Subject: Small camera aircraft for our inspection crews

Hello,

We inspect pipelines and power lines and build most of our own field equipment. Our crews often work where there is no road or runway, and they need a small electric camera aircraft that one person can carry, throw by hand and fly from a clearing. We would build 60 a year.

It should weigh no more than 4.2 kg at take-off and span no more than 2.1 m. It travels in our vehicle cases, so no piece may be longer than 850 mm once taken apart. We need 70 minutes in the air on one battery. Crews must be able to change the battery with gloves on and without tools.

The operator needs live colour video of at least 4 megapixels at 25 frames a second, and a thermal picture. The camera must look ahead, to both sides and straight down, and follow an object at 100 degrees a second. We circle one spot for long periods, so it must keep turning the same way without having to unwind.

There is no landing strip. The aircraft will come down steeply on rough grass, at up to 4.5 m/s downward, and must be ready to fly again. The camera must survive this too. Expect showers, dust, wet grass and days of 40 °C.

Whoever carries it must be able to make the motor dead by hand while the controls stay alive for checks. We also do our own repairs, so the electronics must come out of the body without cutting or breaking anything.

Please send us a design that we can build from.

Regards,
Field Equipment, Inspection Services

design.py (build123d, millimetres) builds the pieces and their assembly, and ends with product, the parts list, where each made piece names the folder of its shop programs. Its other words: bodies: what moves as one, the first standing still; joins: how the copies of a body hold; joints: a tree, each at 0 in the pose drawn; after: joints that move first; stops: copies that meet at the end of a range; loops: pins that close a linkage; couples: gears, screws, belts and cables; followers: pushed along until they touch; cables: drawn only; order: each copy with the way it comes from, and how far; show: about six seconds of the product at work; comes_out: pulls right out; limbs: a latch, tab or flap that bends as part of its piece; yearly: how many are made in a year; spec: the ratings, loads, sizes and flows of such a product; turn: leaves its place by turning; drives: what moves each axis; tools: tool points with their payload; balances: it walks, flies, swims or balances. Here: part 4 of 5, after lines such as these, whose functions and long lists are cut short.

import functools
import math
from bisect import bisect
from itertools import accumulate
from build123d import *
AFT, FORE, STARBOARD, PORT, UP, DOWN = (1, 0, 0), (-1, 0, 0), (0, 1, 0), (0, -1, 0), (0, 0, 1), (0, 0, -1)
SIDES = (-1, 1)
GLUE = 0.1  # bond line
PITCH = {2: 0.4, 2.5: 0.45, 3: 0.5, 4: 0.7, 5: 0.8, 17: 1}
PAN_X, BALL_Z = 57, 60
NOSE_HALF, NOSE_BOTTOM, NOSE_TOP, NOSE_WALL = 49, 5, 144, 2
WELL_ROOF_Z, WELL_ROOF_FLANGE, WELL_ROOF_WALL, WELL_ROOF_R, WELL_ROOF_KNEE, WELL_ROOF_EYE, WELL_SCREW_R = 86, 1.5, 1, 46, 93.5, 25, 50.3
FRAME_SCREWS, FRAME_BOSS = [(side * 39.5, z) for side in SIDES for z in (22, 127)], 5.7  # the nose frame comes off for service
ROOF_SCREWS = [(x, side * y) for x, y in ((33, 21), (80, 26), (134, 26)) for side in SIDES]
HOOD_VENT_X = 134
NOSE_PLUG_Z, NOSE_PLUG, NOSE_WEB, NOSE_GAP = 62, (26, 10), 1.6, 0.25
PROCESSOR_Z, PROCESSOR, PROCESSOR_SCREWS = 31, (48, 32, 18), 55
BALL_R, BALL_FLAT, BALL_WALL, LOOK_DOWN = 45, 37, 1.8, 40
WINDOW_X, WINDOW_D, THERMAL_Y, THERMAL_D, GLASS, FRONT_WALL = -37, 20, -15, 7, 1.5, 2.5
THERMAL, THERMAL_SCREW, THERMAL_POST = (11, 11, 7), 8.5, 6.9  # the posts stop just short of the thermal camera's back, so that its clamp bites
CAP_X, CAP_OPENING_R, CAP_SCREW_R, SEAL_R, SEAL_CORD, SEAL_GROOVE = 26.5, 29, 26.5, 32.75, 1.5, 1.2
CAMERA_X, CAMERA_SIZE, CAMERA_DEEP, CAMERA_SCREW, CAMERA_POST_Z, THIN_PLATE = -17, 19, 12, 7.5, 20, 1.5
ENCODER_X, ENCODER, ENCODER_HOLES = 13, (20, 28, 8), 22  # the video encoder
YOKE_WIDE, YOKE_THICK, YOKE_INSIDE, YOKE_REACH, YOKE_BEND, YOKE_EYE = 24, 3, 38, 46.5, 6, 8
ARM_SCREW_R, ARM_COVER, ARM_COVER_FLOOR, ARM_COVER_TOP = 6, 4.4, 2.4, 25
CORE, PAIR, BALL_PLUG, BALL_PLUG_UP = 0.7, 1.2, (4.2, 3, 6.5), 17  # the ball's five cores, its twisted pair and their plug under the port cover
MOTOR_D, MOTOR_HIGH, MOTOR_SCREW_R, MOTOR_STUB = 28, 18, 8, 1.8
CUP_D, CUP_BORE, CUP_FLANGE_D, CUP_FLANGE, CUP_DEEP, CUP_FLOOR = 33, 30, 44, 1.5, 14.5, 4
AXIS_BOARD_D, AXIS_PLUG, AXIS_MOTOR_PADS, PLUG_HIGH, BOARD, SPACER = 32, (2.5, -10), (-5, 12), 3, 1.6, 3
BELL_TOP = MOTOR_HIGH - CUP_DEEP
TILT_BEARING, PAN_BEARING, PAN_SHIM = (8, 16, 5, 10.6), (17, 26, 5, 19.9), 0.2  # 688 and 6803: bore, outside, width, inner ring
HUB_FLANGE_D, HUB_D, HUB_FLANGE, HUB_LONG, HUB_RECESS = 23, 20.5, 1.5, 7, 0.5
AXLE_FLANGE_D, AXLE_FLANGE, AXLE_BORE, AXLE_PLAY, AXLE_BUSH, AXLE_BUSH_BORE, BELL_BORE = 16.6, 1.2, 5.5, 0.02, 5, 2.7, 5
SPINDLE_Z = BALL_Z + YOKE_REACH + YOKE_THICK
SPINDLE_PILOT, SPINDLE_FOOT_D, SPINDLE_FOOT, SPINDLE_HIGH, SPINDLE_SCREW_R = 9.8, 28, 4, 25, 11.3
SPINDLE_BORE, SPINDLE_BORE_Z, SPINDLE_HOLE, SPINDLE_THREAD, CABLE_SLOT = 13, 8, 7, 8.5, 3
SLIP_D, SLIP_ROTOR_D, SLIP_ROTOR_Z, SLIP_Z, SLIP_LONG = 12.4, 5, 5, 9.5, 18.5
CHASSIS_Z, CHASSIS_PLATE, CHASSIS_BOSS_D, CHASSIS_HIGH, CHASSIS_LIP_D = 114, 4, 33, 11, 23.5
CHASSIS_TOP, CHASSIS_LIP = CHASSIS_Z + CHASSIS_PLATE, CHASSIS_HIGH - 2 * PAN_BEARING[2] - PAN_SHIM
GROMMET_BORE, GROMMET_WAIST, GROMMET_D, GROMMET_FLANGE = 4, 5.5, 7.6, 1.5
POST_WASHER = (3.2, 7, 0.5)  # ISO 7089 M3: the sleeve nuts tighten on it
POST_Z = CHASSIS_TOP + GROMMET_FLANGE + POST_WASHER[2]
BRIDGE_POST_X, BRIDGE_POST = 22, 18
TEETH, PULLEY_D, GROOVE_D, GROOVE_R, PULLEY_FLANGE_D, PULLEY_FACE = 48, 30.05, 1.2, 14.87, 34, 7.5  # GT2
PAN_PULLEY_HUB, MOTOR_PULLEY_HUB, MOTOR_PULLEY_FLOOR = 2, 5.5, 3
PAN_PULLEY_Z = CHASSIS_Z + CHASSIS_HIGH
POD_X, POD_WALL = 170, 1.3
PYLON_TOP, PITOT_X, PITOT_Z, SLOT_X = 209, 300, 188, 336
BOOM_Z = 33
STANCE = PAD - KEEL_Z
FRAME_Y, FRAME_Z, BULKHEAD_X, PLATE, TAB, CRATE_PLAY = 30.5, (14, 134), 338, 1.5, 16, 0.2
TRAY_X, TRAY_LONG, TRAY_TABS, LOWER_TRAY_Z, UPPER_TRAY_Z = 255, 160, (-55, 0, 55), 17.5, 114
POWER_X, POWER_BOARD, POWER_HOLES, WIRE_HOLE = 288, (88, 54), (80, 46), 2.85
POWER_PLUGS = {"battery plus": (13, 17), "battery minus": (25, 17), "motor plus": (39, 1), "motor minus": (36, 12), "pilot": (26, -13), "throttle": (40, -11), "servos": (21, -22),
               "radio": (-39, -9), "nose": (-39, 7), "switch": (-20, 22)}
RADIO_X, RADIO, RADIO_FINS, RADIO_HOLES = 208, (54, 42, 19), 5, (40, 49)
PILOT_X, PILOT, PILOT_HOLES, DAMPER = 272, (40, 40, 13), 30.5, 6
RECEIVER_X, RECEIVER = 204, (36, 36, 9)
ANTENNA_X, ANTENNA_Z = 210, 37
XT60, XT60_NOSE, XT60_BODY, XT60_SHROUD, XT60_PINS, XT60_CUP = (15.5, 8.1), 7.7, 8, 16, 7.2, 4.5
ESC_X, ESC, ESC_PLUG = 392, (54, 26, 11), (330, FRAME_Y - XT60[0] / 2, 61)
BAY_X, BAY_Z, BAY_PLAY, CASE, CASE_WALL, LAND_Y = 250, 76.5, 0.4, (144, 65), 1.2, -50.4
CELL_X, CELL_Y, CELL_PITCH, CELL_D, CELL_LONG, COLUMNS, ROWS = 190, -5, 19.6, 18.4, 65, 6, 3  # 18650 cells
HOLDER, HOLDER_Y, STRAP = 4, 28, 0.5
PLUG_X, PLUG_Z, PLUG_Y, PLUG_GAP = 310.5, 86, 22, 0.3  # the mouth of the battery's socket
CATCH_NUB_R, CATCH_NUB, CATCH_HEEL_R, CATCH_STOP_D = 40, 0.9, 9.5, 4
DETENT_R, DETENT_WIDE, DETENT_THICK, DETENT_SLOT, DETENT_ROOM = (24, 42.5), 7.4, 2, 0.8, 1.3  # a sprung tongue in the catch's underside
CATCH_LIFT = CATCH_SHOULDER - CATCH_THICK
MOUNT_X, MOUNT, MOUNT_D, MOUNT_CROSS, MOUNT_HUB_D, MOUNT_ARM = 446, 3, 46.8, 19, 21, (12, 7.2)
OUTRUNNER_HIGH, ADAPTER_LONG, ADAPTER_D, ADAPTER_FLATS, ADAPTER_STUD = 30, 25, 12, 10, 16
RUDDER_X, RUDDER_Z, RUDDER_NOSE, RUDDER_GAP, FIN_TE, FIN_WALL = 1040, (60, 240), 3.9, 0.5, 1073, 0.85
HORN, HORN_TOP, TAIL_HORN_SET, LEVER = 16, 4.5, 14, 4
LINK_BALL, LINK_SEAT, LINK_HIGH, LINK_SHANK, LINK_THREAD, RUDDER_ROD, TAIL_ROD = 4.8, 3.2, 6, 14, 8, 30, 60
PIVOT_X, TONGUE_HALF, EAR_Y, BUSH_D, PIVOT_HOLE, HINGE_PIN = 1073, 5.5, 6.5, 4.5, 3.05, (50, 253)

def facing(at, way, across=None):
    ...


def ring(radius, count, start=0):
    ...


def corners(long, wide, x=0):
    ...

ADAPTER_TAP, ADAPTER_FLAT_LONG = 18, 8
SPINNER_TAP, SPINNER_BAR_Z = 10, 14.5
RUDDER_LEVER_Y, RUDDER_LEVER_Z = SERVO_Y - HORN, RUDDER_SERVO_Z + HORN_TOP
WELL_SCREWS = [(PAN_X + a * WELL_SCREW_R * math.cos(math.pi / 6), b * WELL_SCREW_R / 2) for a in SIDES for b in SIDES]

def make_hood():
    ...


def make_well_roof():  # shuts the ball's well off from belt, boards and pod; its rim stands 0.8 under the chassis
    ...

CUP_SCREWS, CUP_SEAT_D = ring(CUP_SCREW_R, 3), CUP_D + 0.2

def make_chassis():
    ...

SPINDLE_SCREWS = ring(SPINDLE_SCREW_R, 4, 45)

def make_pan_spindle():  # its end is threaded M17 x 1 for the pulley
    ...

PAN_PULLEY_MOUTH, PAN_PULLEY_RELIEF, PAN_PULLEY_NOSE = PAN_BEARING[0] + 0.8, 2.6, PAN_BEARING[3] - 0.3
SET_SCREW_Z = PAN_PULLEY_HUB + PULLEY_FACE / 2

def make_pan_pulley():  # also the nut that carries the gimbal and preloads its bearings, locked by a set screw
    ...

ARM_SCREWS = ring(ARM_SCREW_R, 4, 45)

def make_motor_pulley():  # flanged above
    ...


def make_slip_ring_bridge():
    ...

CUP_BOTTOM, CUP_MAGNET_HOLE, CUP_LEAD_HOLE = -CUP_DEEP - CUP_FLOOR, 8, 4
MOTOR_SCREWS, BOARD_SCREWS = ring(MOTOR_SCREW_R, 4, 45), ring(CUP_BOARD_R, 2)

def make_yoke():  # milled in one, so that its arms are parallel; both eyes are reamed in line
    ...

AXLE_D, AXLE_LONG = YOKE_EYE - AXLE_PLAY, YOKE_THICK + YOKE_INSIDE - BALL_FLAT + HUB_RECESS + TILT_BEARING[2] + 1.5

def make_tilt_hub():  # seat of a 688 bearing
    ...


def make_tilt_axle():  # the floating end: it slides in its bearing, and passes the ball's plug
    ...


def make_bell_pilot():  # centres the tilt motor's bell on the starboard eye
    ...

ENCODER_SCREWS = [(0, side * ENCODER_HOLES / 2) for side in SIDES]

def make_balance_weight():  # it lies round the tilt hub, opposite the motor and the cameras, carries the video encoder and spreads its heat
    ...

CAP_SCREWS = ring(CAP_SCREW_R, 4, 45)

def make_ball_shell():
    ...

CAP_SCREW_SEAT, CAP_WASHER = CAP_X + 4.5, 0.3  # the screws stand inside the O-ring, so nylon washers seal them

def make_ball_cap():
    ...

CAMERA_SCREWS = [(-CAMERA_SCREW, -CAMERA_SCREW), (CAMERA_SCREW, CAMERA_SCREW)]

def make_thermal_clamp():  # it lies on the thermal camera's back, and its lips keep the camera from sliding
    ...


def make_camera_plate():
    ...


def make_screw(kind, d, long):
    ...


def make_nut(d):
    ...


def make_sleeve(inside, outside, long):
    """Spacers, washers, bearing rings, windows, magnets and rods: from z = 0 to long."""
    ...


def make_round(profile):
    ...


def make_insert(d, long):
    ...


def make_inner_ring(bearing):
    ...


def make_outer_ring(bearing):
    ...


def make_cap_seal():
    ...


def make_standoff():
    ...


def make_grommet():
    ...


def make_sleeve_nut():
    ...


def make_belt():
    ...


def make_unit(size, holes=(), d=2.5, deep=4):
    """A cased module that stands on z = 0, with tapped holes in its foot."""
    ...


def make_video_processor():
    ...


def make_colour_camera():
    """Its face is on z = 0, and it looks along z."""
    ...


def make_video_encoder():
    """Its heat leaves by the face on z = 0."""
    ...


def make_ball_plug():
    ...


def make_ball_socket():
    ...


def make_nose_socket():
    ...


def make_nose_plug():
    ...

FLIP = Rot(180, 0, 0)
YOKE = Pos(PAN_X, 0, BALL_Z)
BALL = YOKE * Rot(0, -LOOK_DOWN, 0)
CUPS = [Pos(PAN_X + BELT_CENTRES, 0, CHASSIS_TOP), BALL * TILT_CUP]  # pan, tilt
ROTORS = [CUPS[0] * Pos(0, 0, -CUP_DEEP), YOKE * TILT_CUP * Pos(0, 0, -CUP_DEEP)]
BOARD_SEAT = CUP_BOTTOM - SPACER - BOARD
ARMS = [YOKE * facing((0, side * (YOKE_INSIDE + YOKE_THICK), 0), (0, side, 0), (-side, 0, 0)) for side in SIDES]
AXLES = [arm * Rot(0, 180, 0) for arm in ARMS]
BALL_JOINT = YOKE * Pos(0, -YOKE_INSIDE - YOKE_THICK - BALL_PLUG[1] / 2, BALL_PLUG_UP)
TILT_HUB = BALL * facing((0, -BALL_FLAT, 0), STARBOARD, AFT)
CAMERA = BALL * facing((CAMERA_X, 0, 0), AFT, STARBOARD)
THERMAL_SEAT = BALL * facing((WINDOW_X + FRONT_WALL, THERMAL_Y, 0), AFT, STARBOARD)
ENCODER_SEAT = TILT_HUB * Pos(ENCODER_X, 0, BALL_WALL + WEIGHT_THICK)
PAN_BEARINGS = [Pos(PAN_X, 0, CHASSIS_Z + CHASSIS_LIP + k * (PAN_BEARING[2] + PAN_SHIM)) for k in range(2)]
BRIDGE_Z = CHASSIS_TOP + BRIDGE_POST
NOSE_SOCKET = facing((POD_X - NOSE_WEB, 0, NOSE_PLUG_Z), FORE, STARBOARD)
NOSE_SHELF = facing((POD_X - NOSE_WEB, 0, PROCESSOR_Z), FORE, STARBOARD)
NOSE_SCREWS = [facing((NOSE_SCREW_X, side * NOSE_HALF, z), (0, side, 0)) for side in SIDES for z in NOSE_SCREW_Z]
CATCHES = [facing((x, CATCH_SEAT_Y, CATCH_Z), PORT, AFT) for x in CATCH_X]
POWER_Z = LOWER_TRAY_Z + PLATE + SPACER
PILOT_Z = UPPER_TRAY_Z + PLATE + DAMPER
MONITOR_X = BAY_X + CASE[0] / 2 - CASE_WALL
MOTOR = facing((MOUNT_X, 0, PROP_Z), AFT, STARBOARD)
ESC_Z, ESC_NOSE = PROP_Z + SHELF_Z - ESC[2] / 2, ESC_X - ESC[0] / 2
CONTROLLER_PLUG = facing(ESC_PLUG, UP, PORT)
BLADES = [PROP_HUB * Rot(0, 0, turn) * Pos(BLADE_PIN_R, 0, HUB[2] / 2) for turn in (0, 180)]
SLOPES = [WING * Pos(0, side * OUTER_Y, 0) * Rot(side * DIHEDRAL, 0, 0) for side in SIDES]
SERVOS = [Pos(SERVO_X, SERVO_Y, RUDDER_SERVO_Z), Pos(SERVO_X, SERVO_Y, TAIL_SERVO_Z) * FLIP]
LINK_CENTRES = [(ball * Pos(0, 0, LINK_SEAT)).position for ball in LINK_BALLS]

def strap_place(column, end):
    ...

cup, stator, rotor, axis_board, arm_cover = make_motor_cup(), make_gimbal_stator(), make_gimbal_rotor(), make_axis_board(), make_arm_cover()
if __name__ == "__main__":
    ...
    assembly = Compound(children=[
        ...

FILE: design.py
        *[facing((POD_X + FRAME_BOSS, y, z), FORE) * make_insert(3, 6) for y, z in FRAME_SCREWS],  # Frame insert
        *[facing((POD_X - NOSE_WEB, y, z), FORE) * make_screw("ISO4762", 3, 12) for y, z in FRAME_SCREWS],  # Frame screw
        *[place * Pos(0, 0, -NOSE_WALL - NOSE_GAP) * make_insert(3, 4) for place in NOSE_SCREWS],  # Nose insert
        *[place * make_screw("ISO7380", 3, 6) for place in NOSE_SCREWS],  # Nose screw
        NOSE_SOCKET * make_nose_socket(),  # Nose socket-1
        NOSE_SOCKET * Pos(0, 0, 7) * make_nose_plug(),  # Nose plug-1
        NOSE_SHELF * make_video_processor(),  # Video processor-1
        *[NOSE_SHELF * Pos(side * PROCESSOR_SCREWS / 2, 0, THIN_PLATE) * make_screw("TAPPING", 2.2, 6.5) for side in SIDES],  # Processor screw
        Location() * make_hood(),  # Hood-1
        Pos(HOOD_VENT_X, 0, NOSE_TOP - NOSE_WALL) * make_sleeve(0, 10, -0.3),  # Vent membrane-1
        Pos(PAN_X, 0, 0) * make_well_roof(),  # Well roof-1
        *[Pos(x, y, WELL_ROOF_Z) * FLIP * make_screw("TAPPING", 2.2, 6.5) for x, y in WELL_SCREWS],  # Well screw
        *[Pos(x, y, NOSE_TOP) * make_screw("ISO7380", 3, 30) for x, y in ROOF_SCREWS],  # Roof screw
        *[Pos(x, y, POST_Z) * FLIP * make_sleeve(*POST_WASHER) for x, y in ROOF_SCREWS],  # Post washer
        Pos(PAN_X, 0, CHASSIS_Z) * make_chassis(),  # Chassis-1
        *[Pos(x, y, CHASSIS_Z) * make_grommet() for x, y in ROOF_SCREWS],  # Chassis grommet
        *[Pos(x, y, CHASSIS_Z - GROMMET_FLANGE) * make_sleeve_nut() for x, y in ROOF_SCREWS],  # Roof nut
        *[place * make_outer_ring(PAN_BEARING) for place in PAN_BEARINGS],  # Pan bearing outer ring
        *[place * make_inner_ring(PAN_BEARING) for place in PAN_BEARINGS],  # Pan bearing inner ring
        PAN_BEARINGS[1] * make_sleeve(23, PAN_BEARING[1] - 0.1, -PAN_SHIM),  # Pan shim-1
        Pos(PAN_X, 0, SPINDLE_Z) * make_pan_spindle(),  # Pan spindle-1
        Pos(PAN_X, 0, PAN_PULLEY_Z) * make_pan_pulley(),  # Pan pulley-1

        facing((PAN_X + PAN_BEARING[0] / 2, 0, PAN_PULLEY_Z + SET_SCREW_Z), AFT) * Pos(0, 0, 5) * make_sleeve(0, 3, -5),  # Set screw-1
        CUPS[0] * Pos(0, 0, BELL_TOP) * make_motor_pulley(),  # Motor pulley-1
        *[CUPS[0] * Pos(x, y, BELL_TOP + MOTOR_PULLEY_FLOOR) * make_screw("ISO7045", 2, 6) for x, y in ARM_SCREWS],  # Pulley screw
        Pos(PAN_X, 0, PAN_PULLEY_Z + SET_SCREW_Z) * make_belt(),  # Belt-1
        *[Pos(PAN_X + side * BRIDGE_POST_X, 0, CHASSIS_TOP) * make_standoff() for side in SIDES],  # Standoff
        Pos(PAN_X, 0, BRIDGE_Z) * make_slip_ring_bridge(),  # Slip ring bridge-1
        *[Pos(PAN_X + side * BRIDGE_POST_X, 0, BRIDGE_Z + THIN_PLATE) * make_screw("ISO7045", 2.5, 5) for side in SIDES],  # Bridge screw
        Pos(PAN_X, 0, SPINDLE_Z + SLIP_Z) * make_round([(SLIP_ROTOR_D + GLUE, 0), (SLIP_D, 0), (SLIP_D, SLIP_LONG), (0, SLIP_LONG), (0, 14), (SLIP_ROTOR_D + GLUE, 14)]),  # Slip ring stator-1
        Pos(PAN_X, 0, SPINDLE_Z + SLIP_ROTOR_Z) * make_sleeve(0, SLIP_ROTOR_D, SLIP_Z - SLIP_ROTOR_Z + 14),  # Slip ring rotor-1
        Pos(PAN_X, 0, SPINDLE_Z + SLIP_ROTOR_Z) * make_sleeve(SLIP_ROTOR_D - 0.1, SPINDLE_HOLE + 0.1, SPINDLE_BORE_Z - SLIP_ROTOR_Z),  # Rotor sleeve-1
        *[place * cup for place in CUPS],  # Motor cup
        *[place * Pos(0, 0, -CUP_DEEP) * stator for place in CUPS],  # Gimbal stator
        *[place * rotor for place in ROTORS],  # Gimbal rotor
        *[place * Pos(0, 0, -MOTOR_STUB) * FLIP * make_sleeve(0, 6, 2.5) for place in ROTORS],  # Encoder magnet
        *[place * Pos(x, y, CUP_BOTTOM) * FLIP * make_screw("ISO7045", 2, 6) for place in CUPS for x, y in MOTOR_SCREWS],  # Stator screw
        *[place * Pos(0, 0, BOARD_SEAT) * axis_board for place in CUPS],  # Axis board
        *[place * Pos(x, y, CUP_BOTTOM - SPACER) * make_sleeve(2.2, 4, SPACER) for place in CUPS for x, y in BOARD_SCREWS],  # Axis board spacer
        *[place * Pos(x, y, BOARD_SEAT) * FLIP * make_screw("ISO7045", 2, 8) for place in CUPS for x, y in BOARD_SCREWS],  # Axis board screw
        *[CUPS[0] * Pos(x, y, CUP_FLANGE) * make_screw("ISO7045", 2, 8) for x, y in CUP_SCREWS],  # Pan cup screw
        *[CUPS[0] * Pos(x, y, -CHASSIS_PLATE) * FLIP * make_nut(2) for x, y in CUP_SCREWS],  # Pan cup nut
        *[CUPS[1] * Pos(x, y, CUP_FLANGE) * make_screw("ISO7045", 2, 5) for x, y in CUP_SCREWS],  # Tilt cup screw
        YOKE * make_yoke(),  # Yoke-1
        *[YOKE * Pos(x, y, YOKE_REACH) * FLIP * make_screw("ISO7045", 2, 6) for x, y in SPINDLE_SCREWS],  # Yoke screw
        BALL_JOINT * make_ball_socket(),  # Ball socket-1
        BALL_JOINT * make_ball_plug(),  # Ball plug-1
        *[place * arm_cover for place in ARMS],  # Arm cover
        *[ARMS[1] * Pos(x, y, ARM_COVER_FLOOR) * make_screw("ISO7045", 2, 8) for x, y in ARM_SCREWS],  # Arm screw
        *[ARMS[0] * Pos(x, y, ARM_COVER_FLOOR) * make_screw("ISO7045", 2, 5) for x, y in ARM_SCREWS],  # Axle screw
        AXLES[1] * make_bell_pilot(),  # Bell pilot-1
        AXLES[0] * make_tilt_axle(),  # Tilt axle-1
        AXLES[0] * Pos(0, 0, AXLE_LONG) * make_sleeve(AXLE_BUSH_BORE, AXLE_BORE + 0.1, -AXLE_BUSH),  # Axle bush-1
        TILT_HUB * make_tilt_hub(),  # Tilt hub-1
        TILT_HUB * Pos(0, 0, HUB_RECESS) * make_outer_ring(TILT_BEARING),  # Tilt bearing outer ring-1
        TILT_HUB * Pos(0, 0, HUB_RECESS) * make_inner_ring(TILT_BEARING),  # Tilt bearing inner ring-1
        BALL * make_ball_shell(),  # Ball shell-1
        TILT_HUB * Pos(0, 0, BALL_WALL) * make_balance_weight(),  # Balance weight-1
        ENCODER_SEAT * make_video_encoder(),  # Video encoder-1
        *[ENCODER_SEAT * Pos(x, y, ENCODER[2]) * make_screw("ISO7045", 2, 12) for x, y in ENCODER_SCREWS],  # Video encoder screw
        BALL * make_ball_cap(),  # Ball cap-1
        BALL * facing((CAP_X - SEAL_GROOVE + SEAL_CORD / 2, 0, 0), AFT) * make_cap_seal(),  # Cap seal-1
        *[BALL * facing((CAP_SCREW_SEAT, y, z), AFT) * make_sleeve(2.2, 5, CAP_WASHER) for y, z in CAP_SCREWS],  # Cap washer
        *[BALL * facing((CAP_SCREW_SEAT + CAP_WASHER, y, z), AFT) * make_screw("ISO7045", 2, 8) for y, z in CAP_SCREWS],  # Cap screw
        *[BALL * facing((CAP_X, y, z), AFT) * make_insert(2, 4) for y, z in CAP_SCREWS],  # Cap insert
        *[CUPS[1] * Pos(x, y, 0) * make_insert(2, 4) for x, y in CUP_SCREWS],  # Cup insert
        *[CAMERA * Pos(0, side * CAMERA_POST_Z, -THIN_PLATE) * make_insert(2, 4) for side in SIDES],  # Camera insert
        CAMERA * Pos(0, 0, -THIN_PLATE) * make_camera_plate(),  # Camera plate-1
        *[CAMERA * Pos(0, side * CAMERA_POST_Z, 0) * make_screw("ISO7045", 2, 5) for side in SIDES],  # Camera plate screw
        CAMERA * FLIP * make_colour_camera(),  # Colour camera-1
        *[CAMERA * Pos(x, y, -THIN_PLATE) * FLIP * make_screw("ISO7045", 2, 5) for x, y in CAMERA_SCREWS],  # Camera screw
        THERMAL_SEAT * make_unit(THERMAL),  # Thermal camera-1
        THERMAL_SEAT * Pos(0, 0, THERMAL[2]) * make_thermal_clamp(),  # Thermal clamp-1
        *[THERMAL_SEAT * Pos(0, side * THERMAL_SCREW, THERMAL[2] + THIN_PLATE) * make_screw("TAPPING", 2.2, 6.5) for side in SIDES],  # Thermal screw
        BALL * facing((WINDOW_X, 0, 0), AFT) * make_sleeve(0, WINDOW_D, GLASS),  # Camera window-1
        BALL * facing((WINDOW_X, THERMAL_Y, 0), AFT) * make_sleeve(0, THERMAL_D, GLASS),  # Thermal window-1
    ])
    assembly.location = Pos(0, 0, STANCE)


# ---------------------------------------------------------------- the product

def made(name, material, finish, **more):
    return {name: {"folder": name.lower().replace(" ", "_"), "material": material, "finish": finish, **more}}


def unit(bought, material, finish, grams, **more):
    return {"bought": bought, "material": material, "finish": finish, "grams": grams, **more}


def standard(bought, *names, **more):
    return {name: {"bought": bought, **more} for name in names}


def thread(d, start, end, male=False, pitch=None):
    return {"male": male, "d": d, "pitch": pitch or PITCH[d], "from": list(start), "to": list(end)}


def tapped(d, spots, z0, z1):
    return [thread(d, (x, y, z0), (x, y, z1)) for x, y in spots]


def copies(name, last, first=1):
    return [f"{name}-{k}" for k in range(first, last + 1)]


def joined(how, piece, *others):
    return [[piece, other, how] for other in others]


def put(names, way=None, travel=None, **more):
    return {"put": [names] if isinstance(names, str) else names, **({"from": [round(v, 4) for v in way], "travel": travel} if way else {}), **more}


def group(name, *steps):
    return {"group": name, "steps": list(steps)}


def spot(place, x=0, y=0, z=0):
    return [round(v, 3) for v in (place * Pos(x, y, z)).position]


def heading(place, way=UP):
    return [b - a for a, b in zip(place.position, (place * Pos(way)).position)]


def standing(point):
    """Where a point lies when the aircraft stands on its pad."""
    return [round(v, 3) for v in Vector(*point) + Vector(0, 0, STANCE)]


def hinge(name, on, moves, at, axis, **more):
    return {"name": name, "type": "hinge", "on": on, "moves": moves, "at": standing(at), "axis": list(axis), **more}


def cable(d, finish, body, *points):
    """A lead through points; each is on the body named last."""
    stops = []
    for point in points:
        if isinstance(point, str):
            body = point
        else:
            stops.append((body, Vector(*point)))
    ways = [(b[1] - a[1]).normalized() for a, b in zip(stops, stops[1:])]
    ways = [ways[0], *((a + b).normalized() for a, b in zip(ways, ways[1:])), ways[-1]]
    return {"d": d, "finish": finish, "through": [[on, standing(at), [round(v, 3) for v in way]] for (on, at), way in zip(stops, ways)]}


def cores(section, across, body, *points):
    """Five thin cores and the video's twisted pair side by side; section gives each one's place, along across and square to it."""
    path = [Vector(*point) for point in points if not isinstance(point, str)]
    squares = [(path[min(k + 1, len(path) - 1)] - path[max(k - 1, 0)]).cross(Vector(across)).normalized() for k in range(len(path))]
    leads = []
    for (a, b), d, colour in zip(section, 5 * [CORE] + [PAIR], ("red", "red", "black", "black", "yellow", "blue")):
        moved = (tuple(at + Vector(across) * a + square * b) for at, square in zip(path, squares))
        leads.append(cable(d, f"{colour} rubber", body, *(point if isinstance(point, str) else next(moved) for point in points)))
    return leads


def power_plug(name, high=PLUG_HIGH, dx=0):
    x, y = POWER_PLUGS[name]
    return POWER_X + x + dx, y, POWER_Z + BOARD + high


def balance_lead(k):
    """From the upper edge of the strap on the plus poles of column k to the battery monitor."""
    x, y, _ = spot(strap_place(min(k + 0.5, COLUMNS - 1), 1 - k % 2), z=STRAP / 2)
    edge, lane, z = BAY_Z + CELL_PITCH + 5, y + math.copysign(0.4, y), BAY_Z + 30 - k + k % 2
    return cable(0.8, "yellow rubber", "battery", (x, y, edge), (x + 2, lane, z - 0.5), *((along, lane, z) for along in (x + 4, x + 6, 297, 300)), (304, 0.9 * y, z - 1), (309, 0.6 * y - 5, BAY_Z + 22), (MONITOR_X - 6, 2 * k - 13, BAY_Z + 18))


def cartridge(k):
    """A gimbal motor with its cup, encoder magnet and board."""
    out, back = heading(CUPS[k]), heading(CUPS[k], DOWN)
    return group(("pan drive", "tilt drive")[k], put(f"Motor cup-{k + 1}"), put([f"Gimbal stator-{k + 1}", f"Gimbal rotor-{k + 1}"], out, 25), put(copies("Stator screw", 4 * k + 4, 4 * k + 1), back, 10), put(f"Encoder magnet-{k + 1}", back, 10),
                 put(copies("Axis board spacer", 2 * k + 2, 2 * k + 1), back, 8), put(f"Axis board-{k + 1}", back, 10), put(copies("Axis board screw", 2 * k + 2, 2 * k + 1), back, 12))


def outer_wing(k):
    side, name = SIDES[k], ("Port", "Starboard")[k]
    below, outboard, inboard = heading(SLOPES[k], DOWN), heading(SLOPES[k], (0, side, 0)), heading(SLOPES[k], (0, -side, 0))
    return [group(f"{name} spar", put(f"Spar sleeve-{k + 1}"), put(f"Outer spar-{k + 1}", outboard, 40), put(f"Tip spar-{k + 1}", outboard, 60), put(f"Joiner-{k + 1}", inboard, 85)),
            group(f"{name} wing", put(f"{name} panel-1"), put(f"@{name} spar", below, 30), put(f"Outer skin-{k + 1}", below, 10), put(f"Joint rib-{k + 3}", (0, -side, 0), 90),
                  put([f"Wing magnet-{k + 3}", f"Wing magnet-{k + 7}", f"Wing dowel-{k + 1}"], (0, -side, 0), 20))]


def push_rod(k, name):
    way = (LINK_CENTRES[k + 2] - LINK_CENTRES[k]).normalized()
    ends = [put(names, tuple(way * side), 12) for end, side in ((k + 1, -1), (k + 3, 1)) for names in (f"Rod nut-{end}", [f"Link eye-{end}", f"Link ball-{end}"])]
    return group(f"{name} link", put(f"{name} rod-1"), *ends)


WHITE, FOAM, LAMINATE, ALLOY, SHEET = ("PA12", "white paint"), ("foam", "white plastic"), "phenolic laminate", "aluminium 6061-T6", "aluminium 5052-H32"
OUTRUNNER, GIMBAL_MOTOR = "brushless outrunner motor 3115, 640 KV, 6S, 45 A peak, shaft 5", "brushless gimbal motor 2208, 12 V 1 A, 0.08 N m"
SERVO, BALL_LINK = "digital wing servo 30 x 10 x 30, 6 V, metal gears 300:1, 0.6 N m", "ball link M2, ball 4.8"
SLIP_RING = "Ethernet capsule slip ring 12.4, gold on gold, 12 ways: two rated 100 Mbit/s on a 100 ohm twisted pair 1.2, ten of 2 A on PTFE leads 0.7"
SHOULDER_SCREW = unit("low-head shoulder screw 4 x 6, M3", "stainless steel", "blackened steel", 1.1, threads=[thread(3, (0, 0, 0), (0, 0, -4), True)])
MOTOR_POLES = ("motor plus", XT60_PINS / 2, "red rubber"), ("motor minus", -XT60_PINS / 2, "black rubber")
RIBBON = [(k * (CORE + 0.05), 0) for k in (-3, -2, -1, 0, 1, 2.5)]
BUNDLE = [(-CORE, -0.65), (0, -0.65), (-0.9, 0.05), (0.9, 0.05), (CORE, -0.65), (0, 0.45)]  # the pair lies between the returns, on the outside of the tight bends
CATCH_NAMES = ("front catch", "rear catch")
BACK, FRONT = heading(BALL, AFT), heading(BALL, FORE)

product = {
    "name": "Hand-launched camera aircraft",
    "yearly": 60,
    "pieces": {
        **{k: v for name in ("Starboard shell", "Port shell", "Nose frame", "Hood", "Ball shell", "Ball cap", "Saddle", "Battery lid", "Fin", "Servo hatch", "Rudder", "Rocker") for k, v in made(name, *WHITE).items()},
        **{k: v for name in ("Battery case", "Cell holder", "Battery rail", "Socket carrier", "Well roof", "Wing mount", "Thermal clamp") for k, v in made(name, "PA12", "white plastic").items()},
        **{k: v for name in ("Centre panel", "Port panel", "Starboard panel", "Tailplane") for k, v in made(name, *FOAM).items()},  # rigid closed-cell foam of about 150 kg/m3 that forms no skin
        **{k: v for name in ("Port frame", "Starboard frame", "Bulkhead", "Upper tray", "Motor plate") for k, v in made(name, LAMINATE, "brown plastic").items()},
        **made("Centre skin", LAMINATE, "white paint"), **made("Outer skin", LAMINATE, "white paint"), **made("Joint rib", "plywood", "white paint"),
        **made("Catch", "PA12", "grey paint"), **made("Arm cover", "PA12", "black paint"), **made("Belly pad", "foam", "light grey plastic"),  # the pad is expanded polypropylene that crushes at 0.4 MPa and recovers
        **made("Series strap", "nickel silver", "nickel"), **made("End strap", "nickel silver", "nickel"),
        **made("Hinge pin", "stainless steel 304", "stainless steel"), **made("Balance weight", "brass C260", "brass"),
        **{k: v for name in ("Lower tray", "Cooling plate", "Slip ring bridge", "Camera plate") for k, v in made(name, SHEET, "aluminium").items()},
        **made("Yoke", ALLOY, "black anodised"), **made("Joiner", "aluminium 7075-T6", "aluminium"), **made("Boom ferrule", "aluminium 7075-T6", "aluminium"),
        **{k: v for name in ("Chassis", "Motor pulley", "Motor cup", "Tilt hub", "Tilt axle", "Bell pilot", "Boom socket", "Propeller hub") for k, v in made(name, ALLOY, "aluminium").items()},
        **made("Propeller adapter", "aluminium 7075-T6", "aluminium", threads=[thread(5, (0, 0, 0), (0, 0, ADAPTER_TAP)), thread(5, (0, 0, ADAPTER_LONG + 2), (0, 0, ADAPTER_LONG + ADAPTER_STUD), True)]),
        **made("Spinner", ALLOY, "aluminium", threads=[thread(5, (0, 0, 0), (0, 0, SPINNER_TAP))]),
        **made("Pan spindle", ALLOY, "aluminium", threads=[thread(PAN_BEARING[0], (0, 0, SPINDLE_HIGH), (0, 0, SPINDLE_HIGH - SPINDLE_THREAD), True)]),
        **made("Pan pulley", ALLOY, "aluminium", threads=[thread(PAN_BEARING[0], (0, 0, PAN_PULLEY_RELIEF), (0, 0, PAN_PULLEY_HUB + PULLEY_FACE))]),
        **made("Power board", "FR4", "green"), **made("Axis board", "FR4", "green"),  # lacquered against damp after soldering

        "Motor base": unit(OUTRUNNER, "aluminium 7075", "black anodised", 16, threads=tapped(3, ring(MOUNT_CROSS / 2, 4), 0, 4)),
        "Motor windings": unit(OUTRUNNER, "copper on silicon steel", "copper", 47.9),
        "Motor bell": unit(OUTRUNNER, "aluminium and steel", "grey anodised", 50.2, threads=[thread(5, (0, 0, OUTRUNNER_HIGH), (0, 0, OUTRUNNER_HIGH + 16), True)]),
        "Blade": unit("folding propeller blade 10 x 6, root 8, pin 3", "carbon-filled nylon", "dark grey plastic", 6),
        "Motor controller": unit("brushless speed controller 6S 60 A with brake, current limit, and low-voltage and signal-loss cut-off", "circuit board in a sleeve", "black plastic", 42),
        "Gimbal stator": unit(GIMBAL_MOTOR, "copper on silicon steel", "black anodised", 21, threads=tapped(2, MOTOR_SCREWS, 0, 3)),
        "Gimbal rotor": unit(GIMBAL_MOTOR, "aluminium and steel", "black anodised", 19, threads=tapped(2, ARM_SCREWS, MOTOR_HIGH, MOTOR_HIGH - 4)),
        "Servo": unit(SERVO, "aluminium", "black anodised", 22),
        "Servo horn": unit(SERVO, "aluminium", "aluminium", 1.2, threads=tapped(2, [(HORN, 0)], HORN_TOP, HORN_TOP - 2)),
        "Link ball": unit(BALL_LINK, "brass", "nickel", 0.4),
        "Link eye": unit(BALL_LINK, "nylon", "white plastic", 0.2, threads=[thread(2, (LINK_SHANK, 0, 0), (LINK_SHANK - LINK_THREAD, 0, 0))]),
        "Slip ring stator": unit(SLIP_RING, "plastic", "black plastic", 5),
        "Slip ring rotor": unit(SLIP_RING, "plastic and gold", "black plastic", 2),
        "Belt": unit("timing belt round-tooth 2 mm, 6 wide, endless, 250 long, 125 teeth", "rubber", "black rubber", 1.9),
        "Autopilot": unit("autopilot 5 V 2 W with gyros, static and dynamic pressure sensors", "circuit boards in a case", "black plastic", 38, threads=tapped(2.5, corners(PILOT_HOLES, PILOT_HOLES), 0, 4)),
        "Damper": unit("silicone damper 6 x 6, two studs M2.5", "silicone", "blue rubber", 0.7, threads=[thread(2.5, (0, 0, 0), (0, 0, -5), True), thread(2.5, (0, 0, DAMPER), (0, 0, DAMPER + 3), True)]),
        "Satellite receiver": unit("satellite receiver with patch antenna 5 V 0.3 W", "ceramic and plastic", "black plastic", 24),
        "Compass": unit("three-axis compass module 4.5 to 7 V 0.1 W, CAN bus, potted", "circuit board in resin", "black plastic", 2.5),
        "Radio": unit("data and video radio with a 100BASE-T1 port, 12 V 6 W", "circuit boards in a finned aluminium case", "black anodised", 68),
        "Video processor": unit("video processor for tracking and recording H.265, with two 100BASE-T1 ports, 12 V 3 W", "circuit boards in a finned aluminium case", "black anodised", 48),
        "Video encoder": unit("H.265 video encoder module 20 x 28 x 8 for 5 MP at 30 frames/s, rated to 85 C, MIPI CSI-2 and SPI in, 100BASE-T1 out, 12 V 1.2 W", "circuit board in an aluminium case", "black anodised", 10),
        "Antenna": unit("strip antenna 60 x 12", "FR4", "black plastic", 2),
        "Pitot tube": unit("pitot-static tube 4 x 44 with foot", "aluminium", "black anodised", 5),
        "Enable switch": unit("guarded latching push switch M10, 30 V 1 A", "aluminium", "black anodised", 5, threads=[thread(10, (0, 0, 0), (0, 0, -8), True, 0.75)]),
        "Switch nut": unit("panel nut M10 x 0.75", "brass", "nickel", 1.1, threads=[thread(10, (0, 0, 0), (0, 0, 2), False, 0.75)]),
        "Colour camera": unit("colour camera 5 MP with lens, MIPI CSI-2 output and a 3.3 V port for a thermal core, 12 V 1.8 W", "aluminium and glass", "black anodised", 16, threads=tapped(2, [(x, -y) for x, y in CAMERA_SCREWS], 0, -4)),
        "Thermal camera": unit("thermal camera core 3.3 V 0.2 W", "plastic and silicon", "black plastic", 1.5),
        "Camera window": unit("coated glass window 20 x 1.5", "glass", "dark grey glass", 1.2),
        "Thermal window": unit("germanium window 7 x 1.5", "germanium", "dark grey glass", 0.3),
        "Cell": unit("lithium-ion cell 18650, 3.6 V 3.0 Ah, 15 A, for welded tabs", "steel", "green plastic", 47),
        "Battery monitor": unit("6S protection and balancing board 40 A with thermistor input", "circuit board", "green plastic", 20),
        "Thermistor": unit("film thermistor NTC 10k", "polyimide", "brown plastic", 0.1),
        "Fuse holder": unit("holder for a blade fuse, 40 A, with solder tags", "nylon and brass", "black plastic", 3.5),
        "Battery fuse": unit("blade fuse 40 A 32 V", "nylon and zinc", "orange plastic", 1.6),
        "Controller socket": unit("XT60 cable socket, female, 60 A", "nylon and brass", "yellow plastic", 4),
        "Controller plug": unit("XT60 cable plug, male, 60 A", "nylon and brass", "yellow plastic", 3.5),
        "Battery plug": unit("XT60 plug, female, 60 A", "nylon and brass", "yellow plastic", 4),
        "Battery socket": unit("XT60 plug, male, 60 A", "nylon and brass", "yellow plastic", 3.5),
        "Nose socket": unit("keyed panel socket, 15 ways, 3 A", "plastic", "black plastic", 4),
        "Nose plug": unit("keyed cable plug, 15 ways, 3 A", "plastic", "black plastic", 4),
        "Ball plug": unit("keyed micro plug 4.2 x 3, 8 ways, 1 A each", "plastic", "black plastic", 0.2),
        "Ball socket": unit("keyed micro socket 4.2 x 3, 8 ways, 1 A each", "plastic", "black plastic", 0.2),
        "Boom plug": unit("keyed blind-mating plug 8 with locating peg, 6 ways, 3 A", "plastic", "black plastic", 2),
        "Boom coupler": unit("keyed blind-mating socket 8 with locating peg, 6 ways, 3 A", "plastic", "black plastic", 2),
        "Boom": unit("tapered carbon tube 24 to 21, wall 0.75, 580 long, white, notched and drilled", "carbon fibre", "white paint", 46),
        "Centre spar": unit("roll-wrapped square carbon tube 14 x 14 x 1, 662 long", "carbon fibre", "black plastic", 53),
        "Spar sleeve": unit("roll-wrapped square carbon tube 14 x 14 x 1, 130 long", "carbon fibre", "black plastic", 10.5),
        "Outer spar": unit("roll-wrapped square carbon tube 12 x 12 x 1, 180 long", "carbon fibre", "black plastic", 12),  # sanded to slide in its sleeve
        "Tip spar": unit("roll-wrapped square carbon tube 8 x 8 x 1, 260 long", "carbon fibre", "black plastic", 11),
        "Tail spar": unit("carbon tube 4 x 2.5, 380 long", "carbon fibre", "black plastic", 4.5),
        "Pivot bush": unit("flanged plain bush 3 x 4.5 x 5, flange 7.5, plastic", "filled pa6 with solid lubricant", "dark grey plastic", 0.09),
        "Pivot pin": unit("hinge pin 3 x 25.5 with two ring grooves 2.3", "stainless steel 303", "stainless steel", 1.4),
        "Blade screw": unit("socket screw for folding blades M3 x 18, plain shank 12.5, 12.9", "alloy steel", "blackened steel", 1.5, threads=[thread(3, (0, 0, -12.5), (0, 0, -18), True)]),
        # Both wing screws are nylon: they hold 600 N each, and let the wing go when a tip digs in
        "Thumb screw": unit("knurled thumb screw M4 x 16, with collar, head 16 x 9.5, nylon", "nylon", "light grey plastic", 1.4, threads=[thread(4, (0, 0, 0), (0, 0, -16), True)]),
        "Wing screw": unit("button head screw M4 x 16, nylon", "nylon", "white plastic", 0.3, threads=[thread(4, (0, 0, 0), (0, 0, -16), True)]),
        "Catch screw": SHOULDER_SCREW, "Carrier screw": SHOULDER_SCREW,
        "Set screw": unit("set screw M3 x 5 with a brass tip", "stainless steel", "stainless steel", 0.2, threads=[thread(3, (0, 0, 0), (0, 0, -5), True)]),
        "Compass screw": unit("set screw M3 x 3, nylon", "nylon", "white plastic", 0.02, threads=[thread(3, (0, 0, 0), (0, 0, -3), True)]),  # steel would mislead the compass
        "Catch washer": unit("silicone friction washer 4.3 x 9 x 1.5", "silicone", "black rubber", 0.09),
        "Chassis grommet": unit("silicone damping grommet for a 5.5 mm hole, bore 4, 4 mm panel", "silicone", "blue rubber", 0.15, flexible=True),
        "Roof nut": unit("flanged sleeve nut M3, shank 4 x 7, hexagon 7 x 1", "stainless steel", "stainless steel", 0.6, threads=[thread(3, (0, 0, -1), (0, 0, CHASSIS_PLATE + 2 * GROMMET_FLANGE))]),
        "Vent membrane": unit("self-adhesive vent patch 10, waterproof membrane on a polyester carrier", "polyester", "black plastic", 0.02),
        "Pan shim": unit("shim ring 23 x 25.9 x 0.2", "steel", "steel", 0.2),
        "Rotor sleeve": unit("silicone tube 5 x 7, 3 long", "silicone", "clear", 0.07),
        "Axle bush": unit("split silicone bush 2.7 x 5.6 x 5", "silicone", "black rubber", 0.1),
        "Cooling plate washer": unit("insulating fibre washer 3.2 x 5.6 x 0.5", "vulcanised fibre", "red plastic", 0.01),
        "Standoff": unit("male-female hexagon standoff M2.5 x 18 + 4, 5 across flats, aluminium", "aluminium", "aluminium", 1.1, threads=[thread(2.5, (0, 0, 0), (0, 0, -CHASSIS_PLATE), True), thread(2.5, (0, 0, BRIDGE_POST), (0, 0, BRIDGE_POST - 5))]),
        "Power board spacer": unit("round spacer M2.5 x 3, bore 2.7, outside 5, nylon", "nylon", "white plastic", 0.05),
        "Axis board spacer": unit("round spacer M2 x 3, bore 2.2, outside 4, nylon", "nylon", "white plastic", 0.03),
        "Rudder rod": unit("threaded push rod M2 x 30", "stainless steel", "stainless steel", 0.6, threads=[thread(2, (0, 0, 0), (0, 0, RUDDER_ROD), True)]),
        "Tailplane rod": unit("threaded push rod M2 x 60", "stainless steel", "stainless steel", 1.2, threads=[thread(2, (0, 0, 0), (0, 0, TAIL_ROD), True)]),
        **standard("MAGNET 6x2.5", "Encoder magnet"),  # magnetised across its diameter
        **standard("MAGNET 12x3", "Wing magnet"), **standard("ORING 64x1.5", "Cap seal"), **standard("NYLON M2", "Cap washer"), **standard("ISO7089 M3", "Post washer"), **standard("DIN6799 2.3", "Pivot clip"),
        **standard("BEARING 6803", "Pan bearing outer ring", "Pan bearing inner ring"), **standard("BEARING 688", "Tilt bearing outer ring", "Tilt bearing inner ring"),
        **standard("ISO2338 2x24", "Boom pin"), **standard("ISO2338 3x12", "Shell dowel", "Boom key"), **standard("ISO2338 4x16", "Wing dowel"), **standard("ISO2338 5x14", "Wing pin"),
        **standard("INSERT M2x4", "Cap insert", "Cup insert", "Camera insert"), **standard("INSERT M2.5x4", "Motor plate insert"), **standard("INSERT M3x4", "Nose insert", "Pitot insert"), **standard("INSERT M3x6", "Catch insert", "Frame insert"), **standard("INSERT M4x6", "Wing insert"),
        **standard("ISO7045 M2x5", "Tilt cup screw", "Camera screw", "Camera plate screw"), **standard("ISO7045 M2x6", "Stator screw", "Pulley screw", "Yoke screw"),
        **standard("ISO7045 M2x8", "Axis board screw", "Pan cup screw", "Arm screw", "Cap screw", "Horn screw", finish="blackened steel"), **standard("ISO7045 M2x5", "Axle screw", finish="blackened steel"), **standard("ISO7045 M2x12", "Lever screw", "Video encoder screw"),
        **standard("ISO7045 M2.5x5", "Bridge screw"), **standard("ISO4762 M2.5x6", "Radio screw", "Motor plate screw"), **standard("ISO4762 M2.5x10", "Power board screw"),
        **standard("ISO4762 M3x6", "Motor screw"), **standard("ISO4762 M3x8", "Cooling plate screw"), **standard("ISO4762 M3x12", "Frame screw"), **standard("ISO4026 M3x6", "Pitot screw"),
        **standard("ISO7380 M3x6", "Boom screw", "Nose screw", finish="blackened steel"), **standard("ISO7380 M3x30", "Roof screw", finish="blackened steel"),
        **standard("TAPPING 2.2x6.5", "Hatch screw", "Servo screw", "Processor screw", "Well screw", "Thermal screw"), **standard("TAPPING 2.9x13", "Saddle screw"),
        **standard("ISO4032 M2", "Lever nut", "Rod nut", "Pan cup nut"), **standard("ISO4032 M2.5", "Power board nut", "Radio nut", "Damper nut"), **standard("ISO4032 M3", "Carrier nut"), **standard("ISO10511 M3", "Blade nut"),
    },
    "bodies": {
        "airframe": ["Starboard shell-1"],
        "yoke": ["Yoke-1", "Axle bush-1", "Ball plug-1", "Ball socket-1", "Bell pilot-1", "Rotor sleeve-1", "Pan spindle-1", "Pan pulley-1", "Set screw-1", "Slip ring rotor-1", "Tilt axle-1", "Tilt bearing inner ring-1", "Gimbal rotor-2", "Encoder magnet-2",
                 *copies("Pan bearing inner ring", 2), *copies("Yoke screw", 4), *copies("Arm cover", 2), *copies("Arm screw", 4), *copies("Axle screw", 4)],
        "ball": ["Ball shell-1", "Balance weight-1", "Ball cap-1", "Cap seal-1", "Tilt hub-1", "Tilt bearing outer ring-1", "Motor cup-2", "Gimbal stator-2", "Axis board-2", "Camera plate-1", "Colour camera-1", "Thermal camera-1", "Thermal clamp-1", *copies("Thermal screw", 2), "Camera window-1", "Thermal window-1",
                 *copies("Stator screw", 8, 5), *copies("Axis board spacer", 4, 3), *copies("Axis board screw", 4, 3), *copies("Tilt cup screw", 3), *copies("Cup insert", 3), *copies("Cap screw", 4), *copies("Cap washer", 4), *copies("Cap insert", 4),
                 *copies("Camera insert", 2), *copies("Camera plate screw", 2), *copies("Camera screw", 2), "Video encoder-1", *copies("Video encoder screw", 2)],
        "pan rotor": ["Gimbal rotor-1", "Encoder magnet-1", "Motor pulley-1", *copies("Pulley screw", 4)],
        "propeller": ["Motor bell-1", "Propeller adapter-1", "Propeller hub-1", "Spinner-1", *copies("Blade screw", 2), *copies("Blade nut", 2)],
        "first blade": ["Blade-1"],
        "second blade": ["Blade-2"],
        "rudder": ["Rudder-1", "Link ball-3", "Lever screw-1", "Lever nut-1"],
        "rudder horn": ["Servo horn-1", "Link ball-1", "Horn screw-1"],
        "rudder rod": ["Rudder rod-1", "Link eye-1", "Link eye-3", "Rod nut-1", "Rod nut-3"],
        "tailplane": ["Tailplane-1", "Rocker-1", "Tail spar-1", "Pivot pin-1", *copies("Pivot clip", 2), "Link ball-4", "Lever screw-2", "Lever nut-2"],
        "tailplane horn": ["Servo horn-2", "Link ball-2", "Horn screw-2"],
        "tailplane rod": ["Tailplane rod-1", "Link eye-2", "Link eye-4", "Rod nut-2", "Rod nut-4"],
        "battery": ["Battery case-1", "Battery lid-1", "Battery monitor-1", "Thermistor-1", "Fuse holder-1", "Battery fuse-1", "Battery plug-1", *copies("Cell holder", 2), *copies("Cell", COLUMNS * ROWS), *copies("Series strap", COLUMNS - 1), *copies("End strap", 2)],
        "front catch": ["Catch-1"],
        "rear catch": ["Catch-2"],
    },
    # Threads in metal are set with thread locker, the adapter's and spinner's too; boom and nose screws have a nylon patch
    # The tilt cup's flange is bedded in sealant, and its lead hole is potted with silicone
    # The crate of frames, trays and electronics is not bonded in: it draws out forward once the nose frame is off
    "joins": [
        *joined("glue", "Starboard shell-1", "Port shell-1", "Bulkhead-1", "Boom socket-1", "Belly pad-1", "Saddle-1", *copies("Shell dowel", 3)),
        *joined("glue", "Port shell-1", "Bulkhead-1", "Boom socket-1", "Belly pad-1", "Saddle-1"),
        *joined("glue", "Port frame-1", "Lower tray-1", "Upper tray-1", "Antenna-1", *copies("Battery rail", 2)), *joined("glue", "Socket carrier-1", "Battery socket-1"),
        *joined("glue", "Starboard frame-1", "Lower tray-1", "Upper tray-1", "Antenna-2", "Controller socket-1", *copies("Battery rail", 2)), *joined("press", "Controller socket-1", "Controller plug-1"),
        *joined("glue", "Lower tray-1", *copies("Power board spacer", 4), *copies("Power board nut", 4), *copies("Radio nut", 4)),
        *joined("glue", "Upper tray-1", "Satellite receiver-1"), *joined("glue", "Cooling plate-1", "Motor controller-1"),
        *joined("press", "Starboard shell-1", "Motor plate insert-1", "Motor plate insert-4", "Pitot insert-1", *copies("Frame insert", 4, 3)),
        *joined("press", "Port shell-1", "Motor plate insert-2", "Motor plate insert-3", *copies("Catch insert", 2), *copies("Frame insert", 2)), *joined("press", "Nose frame-1", *copies("Nose insert", 4)),
        *joined("glue", "Nose frame-1", "Nose socket-1"), *joined("press", "Nose socket-1", "Nose plug-1"),
        *joined("glue", "Battery case-1", "Battery lid-1", "Battery monitor-1", "Fuse holder-1", "Battery plug-1", *copies("Cell holder", 2)),
        *joined("press", "Fuse holder-1", "Battery fuse-1"), *joined("glue", "Series strap-4", "Thermistor-1"),
        *joined("glue", "Cell holder-1", *copies("Cell", COLUMNS * ROWS)), *joined("glue", "Cell holder-2", *copies("Cell", COLUMNS * ROWS)),
        *[join for k in range(COLUMNS - 1) for join in joined("weld", f"Series strap-{k + 1}", *copies("Cell", (k + 2) * ROWS, k * ROWS + 1))],
        *joined("weld", "End strap-1", *copies("Cell", ROWS)), *joined("weld", "End strap-2", *copies("Cell", COLUMNS * ROWS, (COLUMNS - 1) * ROWS + 1)),
        *joined("glue", "Saddle-1", *copies("Wing pin", 2)), *joined("press", "Saddle-1", "Wing insert-1"), *joined("press", "Wing mount-1", "Wing insert-2"),
        *joined("glue", "Centre panel-1", "Centre skin-1", "Centre spar-1", "Wing mount-1", *copies("Joint rib", 2)), *joined("glue", "Centre spar-1", "Centre skin-1", "Wing mount-1"), *joined("glue", "Wing mount-1", "Centre skin-1"),
        *[join for k, name in ((1, "Port"), (2, "Starboard")) for join in (
            *joined("glue", f"{name} panel-1", f"Outer skin-{k}", f"Spar sleeve-{k}", f"Outer spar-{k}", f"Joint rib-{k + 2}"), *joined("glue", f"Spar sleeve-{k}", f"Outer spar-{k}", f"Joiner-{k}", f"Outer skin-{k}"),
            *joined("glue", f"Tip spar-{k}", f"Outer spar-{k}", f"{name} panel-1"),
            *joined("glue", f"Joint rib-{k + 2}", f"Wing dowel-{k}", f"Wing magnet-{k + 2}", f"Wing magnet-{k + 6}"), *joined("glue", f"Joint rib-{k}", f"Wing magnet-{k}", f"Wing magnet-{k + 4}"),
            *joined("magnet", f"Wing magnet-{k}", f"Wing magnet-{k + 2}"), *joined("magnet", f"Wing magnet-{k + 4}", f"Wing magnet-{k + 6}"))],
        *joined("glue", "Boom socket-1", "Boom key-1", "Boom coupler-1"), *joined("glue", "Boom ferrule-1", "Boom-1", "Boom plug-1", "Boom pin-1"), *joined("press", "Boom plug-1", "Boom coupler-1"),
        *joined("glue", "Fin-1", "Boom-1", "Hinge pin-1"), *joined("press", "Fin-1", *copies("Pivot bush", 2)),
        *joined("glue", "Tailplane-1", "Rocker-1", "Tail spar-1"),
        *joined("glue", "Chassis-1", *copies("Pan bearing outer ring", 2)), *joined("press", "Pan spindle-1", *copies("Pan bearing inner ring", 2)),
        *joined("glue", "Slip ring bridge-1", "Slip ring stator-1"), *joined("press", "Rotor sleeve-1", "Pan spindle-1", "Slip ring rotor-1"), *joined("glue", "Hood-1", "Vent membrane-1", *copies("Post washer", 6)),
        *joined("glue", "Gimbal rotor-1", "Encoder magnet-1"), *joined("glue", "Gimbal rotor-2", "Encoder magnet-2"),
        *joined("press", "Ball socket-1", "Ball plug-1"), *joined("press", "Tilt axle-1", "Axle bush-1"), *joined("glue", "Tilt hub-1", "Tilt bearing outer ring-1"),
        *joined("glue", "Ball shell-1", "Tilt hub-1", "Balance weight-1", "Camera window-1", "Thermal window-1"),
        *joined("press", "Ball shell-1", *copies("Cap insert", 4), *copies("Cup insert", 3), *copies("Camera insert", 2)),
    ],

    "joints": [
        hinge("pan", "airframe", "yoke", spot(YOKE), UP),
        hinge("tilt", "yoke", "ball", spot(YOKE), STARBOARD, range=[LOOK_DOWN - 90, LOOK_DOWN + 10]),
        hinge("pan rotor", "airframe", "pan rotor", spot(CUPS[0]), UP),
        hinge("propeller", "airframe", "propeller", spot(MOTOR), AFT),
        hinge("first blade", "propeller", "first blade", spot(BLADES[0]), DOWN, range=[0, 90], holds_by="load"),
        hinge("second blade", "propeller", "second blade", spot(BLADES[1]), UP, range=[0, 90], holds_by="load"),
        hinge("rudder", "airframe", "rudder", (RUDDER_X, 0, RUDDER_LEVER_Z), UP, range=[-25, 25]),
        hinge("rudder horn", "airframe", "rudder horn", spot(SERVOS[0]), UP),
        hinge("rudder rod", "rudder horn", "rudder rod", LINK_CENTRES[0], UP),
        hinge("tailplane", "airframe", "tailplane", (PIVOT_X, 0, BOOM_Z), STARBOARD, range=[-45, 20]),
        hinge("tailplane horn", "airframe", "tailplane horn", spot(SERVOS[1]), UP),
        {"name": "tailplane rod", "type": "ball", "on": "tailplane horn", "moves": "tailplane rod", "at": standing(LINK_CENTRES[1]), "axis": list(UP), "range": {"tilt": [-15, 15], "lean": [-15, 15], "turn": [-70, 70]}},
        *[hinge(name, "airframe", name, spot(CATCHES[k]), PORT, range=[0, 90], holds_by=[f"Catch washer-{k + 1}", f"Catch-{k + 1}"]) for k, name in enumerate(CATCH_NAMES)],
        {"name": "battery", "type": "slide", "on": "airframe", "moves": "battery", "at": standing((BAY_X, 0, BAY_Z)), "axis": list(PORT), "range": [0, 105], "comes_out": True, "after": {"front catch": 90, "rear catch": 90}},
    ],
    "stops": [{"joint": name, "at": at, "between": [f"Blade-{k + 1}", "Propeller hub-1"]} for k, name in enumerate(("first blade", "second blade")) for at in (0, 90)]
    + [{"joint": name, "at": at, "between": [f"Catch-{k + 1}", "Port shell-1"]} for k, name in enumerate(CATCH_NAMES) for at in (0, 90)]
    + [{"joint": "battery", "at": 0, "between": ["Battery lid-1", "Port shell-1"]}],
    "limbs": [{"name": f"{name} detent", "of": f"Catch-{k + 1}", "box": [[-(DETENT_WIDE + DETENT_SLOT) / 2, DETENT_R[0], -2 * CATCH_NUB], [(DETENT_WIDE + DETENT_SLOT) / 2, DETENT_R[1] + DETENT_SLOT / 2, DETENT_THICK + DETENT_ROOM / 2]],
               "at": standing(spot(CATCHES[k], 0, DETENT_R[0], CATCH_LIFT + DETENT_THICK / 2)), "axis": list(AFT), "range": [0, 3.6]} for k, name in enumerate(CATCH_NAMES)],
    "followers": [{"joint": f"{name} detent", "between": [f"{name} detent", "Battery lid-1"], "toward": -1} for name in CATCH_NAMES],
    "loops": [{"between": ["rudder rod", "rudder"], "at": standing(LINK_CENTRES[2]), "axis": list(UP)},
              {"between": ["tailplane rod", "tailplane"], "type": "ball", "at": standing(LINK_CENTRES[3]), "axis": list(STARBOARD)}],
    "couples": [{"follows": "pan rotor", "drive": "pan", "between": ["Motor pulley-1", "Pan pulley-1"], "belt": "Belt-1"}],
    "drives": [
        {"joint": "pan", "by": ["Gimbal stator-1", "Gimbal rotor-1"], "rated": 0.05, "peak": 0.08, "speed": 120},
        {"joint": "tilt", "by": ["Gimbal stator-2", "Gimbal rotor-2"], "rated": 0.05, "peak": 0.08, "speed": 120},
        {"joint": "propeller", "by": ["Motor windings-1", "Motor bell-1"], "rated": 0.35, "peak": 0.6, "speed": 60000},
        {"joint": "rudder", "by": ["Servo-1", "Servo horn-1"], "rated": 0.35, "peak": 0.6, "speed": 340},
        {"joint": "tailplane", "by": ["Servo-2", "Servo horn-2"], "rated": 0.4, "peak": 0.6, "speed": 300},
    ],
    "tools": [{"on": "Camera window-1", "at": standing(spot(BALL, WINDOW_X)), "payload_kg": 0}],
    "balances": True,
    # Rails: battery 6S3P, 21.6 V, 194 Wh, 45 A; plus through its fuse (40 A), minus through its monitor, both through the XT60 pair to the power board.
    #   There all current passes the shunt first, and then parts: a fuse of 30 A to the motor, one of 5 A to the three converters.
    #   21.6 V: a second XT60 pair, motor controller (60 A), three phases to the propeller motor.
    #   At full throttle the motor takes 24 A and turns 11,400 rpm; on a fresh battery the controller holds it to 28 A.
    #   The controller stops the motor at 3.2 V a cell, and the monitor opens only at 2.5 V: what is left flies the glide home.
    #   12 V, 4 A: radio 0.5 A; through the nose socket 2.5 A for the pan board, the video processor and, through the slip ring, tilt board, video encoder and cameras.
    #   6 V, 3 A: both servos, 1.2 A each at stall, and the compass, through the boom plug.   5 V, 3 A: autopilot and satellite receiver.
    # Each axis board drives its motor's three phases, and reads the magnet on its shaft and its own gyro; that of the tilt board rides with
    #   the cameras and steadies both axes. The autopilot commands both on one serial line, and all three use 3.3 V logic.
    #   The tilt board also feeds the video encoder, and on the ground switches it off by the thermometer in its gyro.
    # Video: raw pictures stay in the ball. One micro-coaxial lead takes both cameras' to the video encoder, and brings them their 12 V.
    #   The encoder sends H.265, 20 Mbit/s at most, as Ethernet on one 100 ohm twisted pair (100BASE-T1, IEEE 802.3bw): across the tilt board and through
    #   ball plug, slip ring and nose plug, on neighbouring ways of each, to the video processor. A second pair goes on across the power board to the radio.
    # Motor leads and hoses have a loop that lets the crate out; the other leads to it are unplugged from the power board through the battery bay.
    # Stop: the throttle pulse reaches the motor controller through a gate, and only while the enable switch is closed; the servos stay powered.
    # Launch: the autopilot holds the throttle at nought until 0.3 s after the push of the throw has ended, and until the satellite receiver shows 4 m/s over the ground.
    # Landing: it eases the tailplane as soon as the sink passes 4 m/s.
    "cables": [
        *[cable(3, colour, "airframe", (PLUG_X + dx, 41.3, PLUG_Z - 2), (PLUG_X + dx, 41.3, 70), (PLUG_X + dx, 41, 43), (PLUG_X + dx, 38, 35), (PLUG_X + dx, 31, 32), (PLUG_X + dx, 23, 31.5), power_plug(name, 0))
          for name, dx, colour in (("battery plus", -XT60_PINS / 2, "red rubber"), ("battery minus", XT60_PINS / 2, "black rubber"))],
        *[cable(3, colour, "airframe", power_plug(name, 0), Vector(power_plug(name, 0)) + (2, 3, 6.4), (ESC_PLUG[0] + 0.6 * dy, ESC_PLUG[1] + dy - 4, 41), spot(CONTROLLER_PLUG, -dy, 0, -XT60_BODY - XT60_CUP)) for name, dy, colour in MOTOR_POLES],
        *[cable(3, colour, "airframe", spot(CONTROLLER_PLUG, -dy, 0, XT60_SHROUD + XT60_CUP), (331, 21 + dy, 90), (BULKHEAD_X + 1, 15 + dy, 98),
                *((x, 8 + dy, z) for x, z in ((352, 95), (372, 73), (395, 68), (412, 88), (402, 116), (372, 132), (351, 156))), (351, 5 + dy, 176), (357, 5 + dy, ESC_Z - 1), (ESC_NOSE, 5 + dy, ESC_Z - 1)) for _, dy, colour in MOTOR_POLES],
        *[cable(2.4, colour, "airframe", (ESC_X + ESC[0] / 2, dy - 8, ESC_Z - 2 + dz), (424, dy - 8, ESC_Z - 3 + dz), (431, dy - 8.4, 177.6 + dz), *((x, dy - 8.4, 175.8 + dz) for x in (438, MOUNT_X)), (MOUNT_X + 4.4, dy - 8.2, 176.6 + dz))
          for (dy, dz), colour in zip(ring(1.5, 3), ("red rubber", "yellow rubber", "black rubber"))],
        cable(3, "grey rubber", "airframe", (PILOT_X + PILOT[0] / 2, -10, PILOT_Z + 6), (312, -11, PILOT_Z + 5), (325, -15, 116), (327, -16, 100), (327.5, -16, 50), (327, -15, 40), (321, -14, 35), power_plug("pilot")),
        cable(1.6, "grey rubber", "airframe", power_plug("throttle"), (329, -9, 42), (BULKHEAD_X, -9, 58), (348, -8, 90), (348, -8, 150), (351, -8, 176), (357, -8, ESC_Z - 1), (ESC_NOSE, -8, ESC_Z - 1)),
        cable(3, "grey rubber", "airframe", (RECEIVER_X + RECEIVER[0] / 2, 0, UPPER_TRAY_Z + 6), (230, 0, UPPER_TRAY_Z + 7), (244, 0, PILOT_Z + 5), (PILOT_X - PILOT[0] / 2, 0, PILOT_Z + 6)),
        *[cable(2.4, "clear", "airframe", *((x, y, z) for x, z in ((PITOT_X + 8, PITOT_Z), (320, 186), (338, 173), (364, 168), (376, 158), (364, 149), (335, 148), (318, 139), (304, PILOT_Z + 9), (PILOT_X + PILOT[0] / 2, PILOT_Z + 9))))
          for y in (-1.3, 1.3)],
        cable(3, "grey rubber", "airframe", (RADIO_X + RADIO[0] / 2, -9, 31), (243, -9, 31.5), power_plug("radio")),
        *[cable(1.2, "black rubber", "airframe", (RADIO_X + RADIO[0] / 2, side * 16, 31), (248, side * 17, 32), (259, side * 25, 32), (260, side * 31, 32), (254, side * 35, 34), (ANTENNA_X + 30, side * 32.7, ANTENNA_Z)) for side in SIDES],
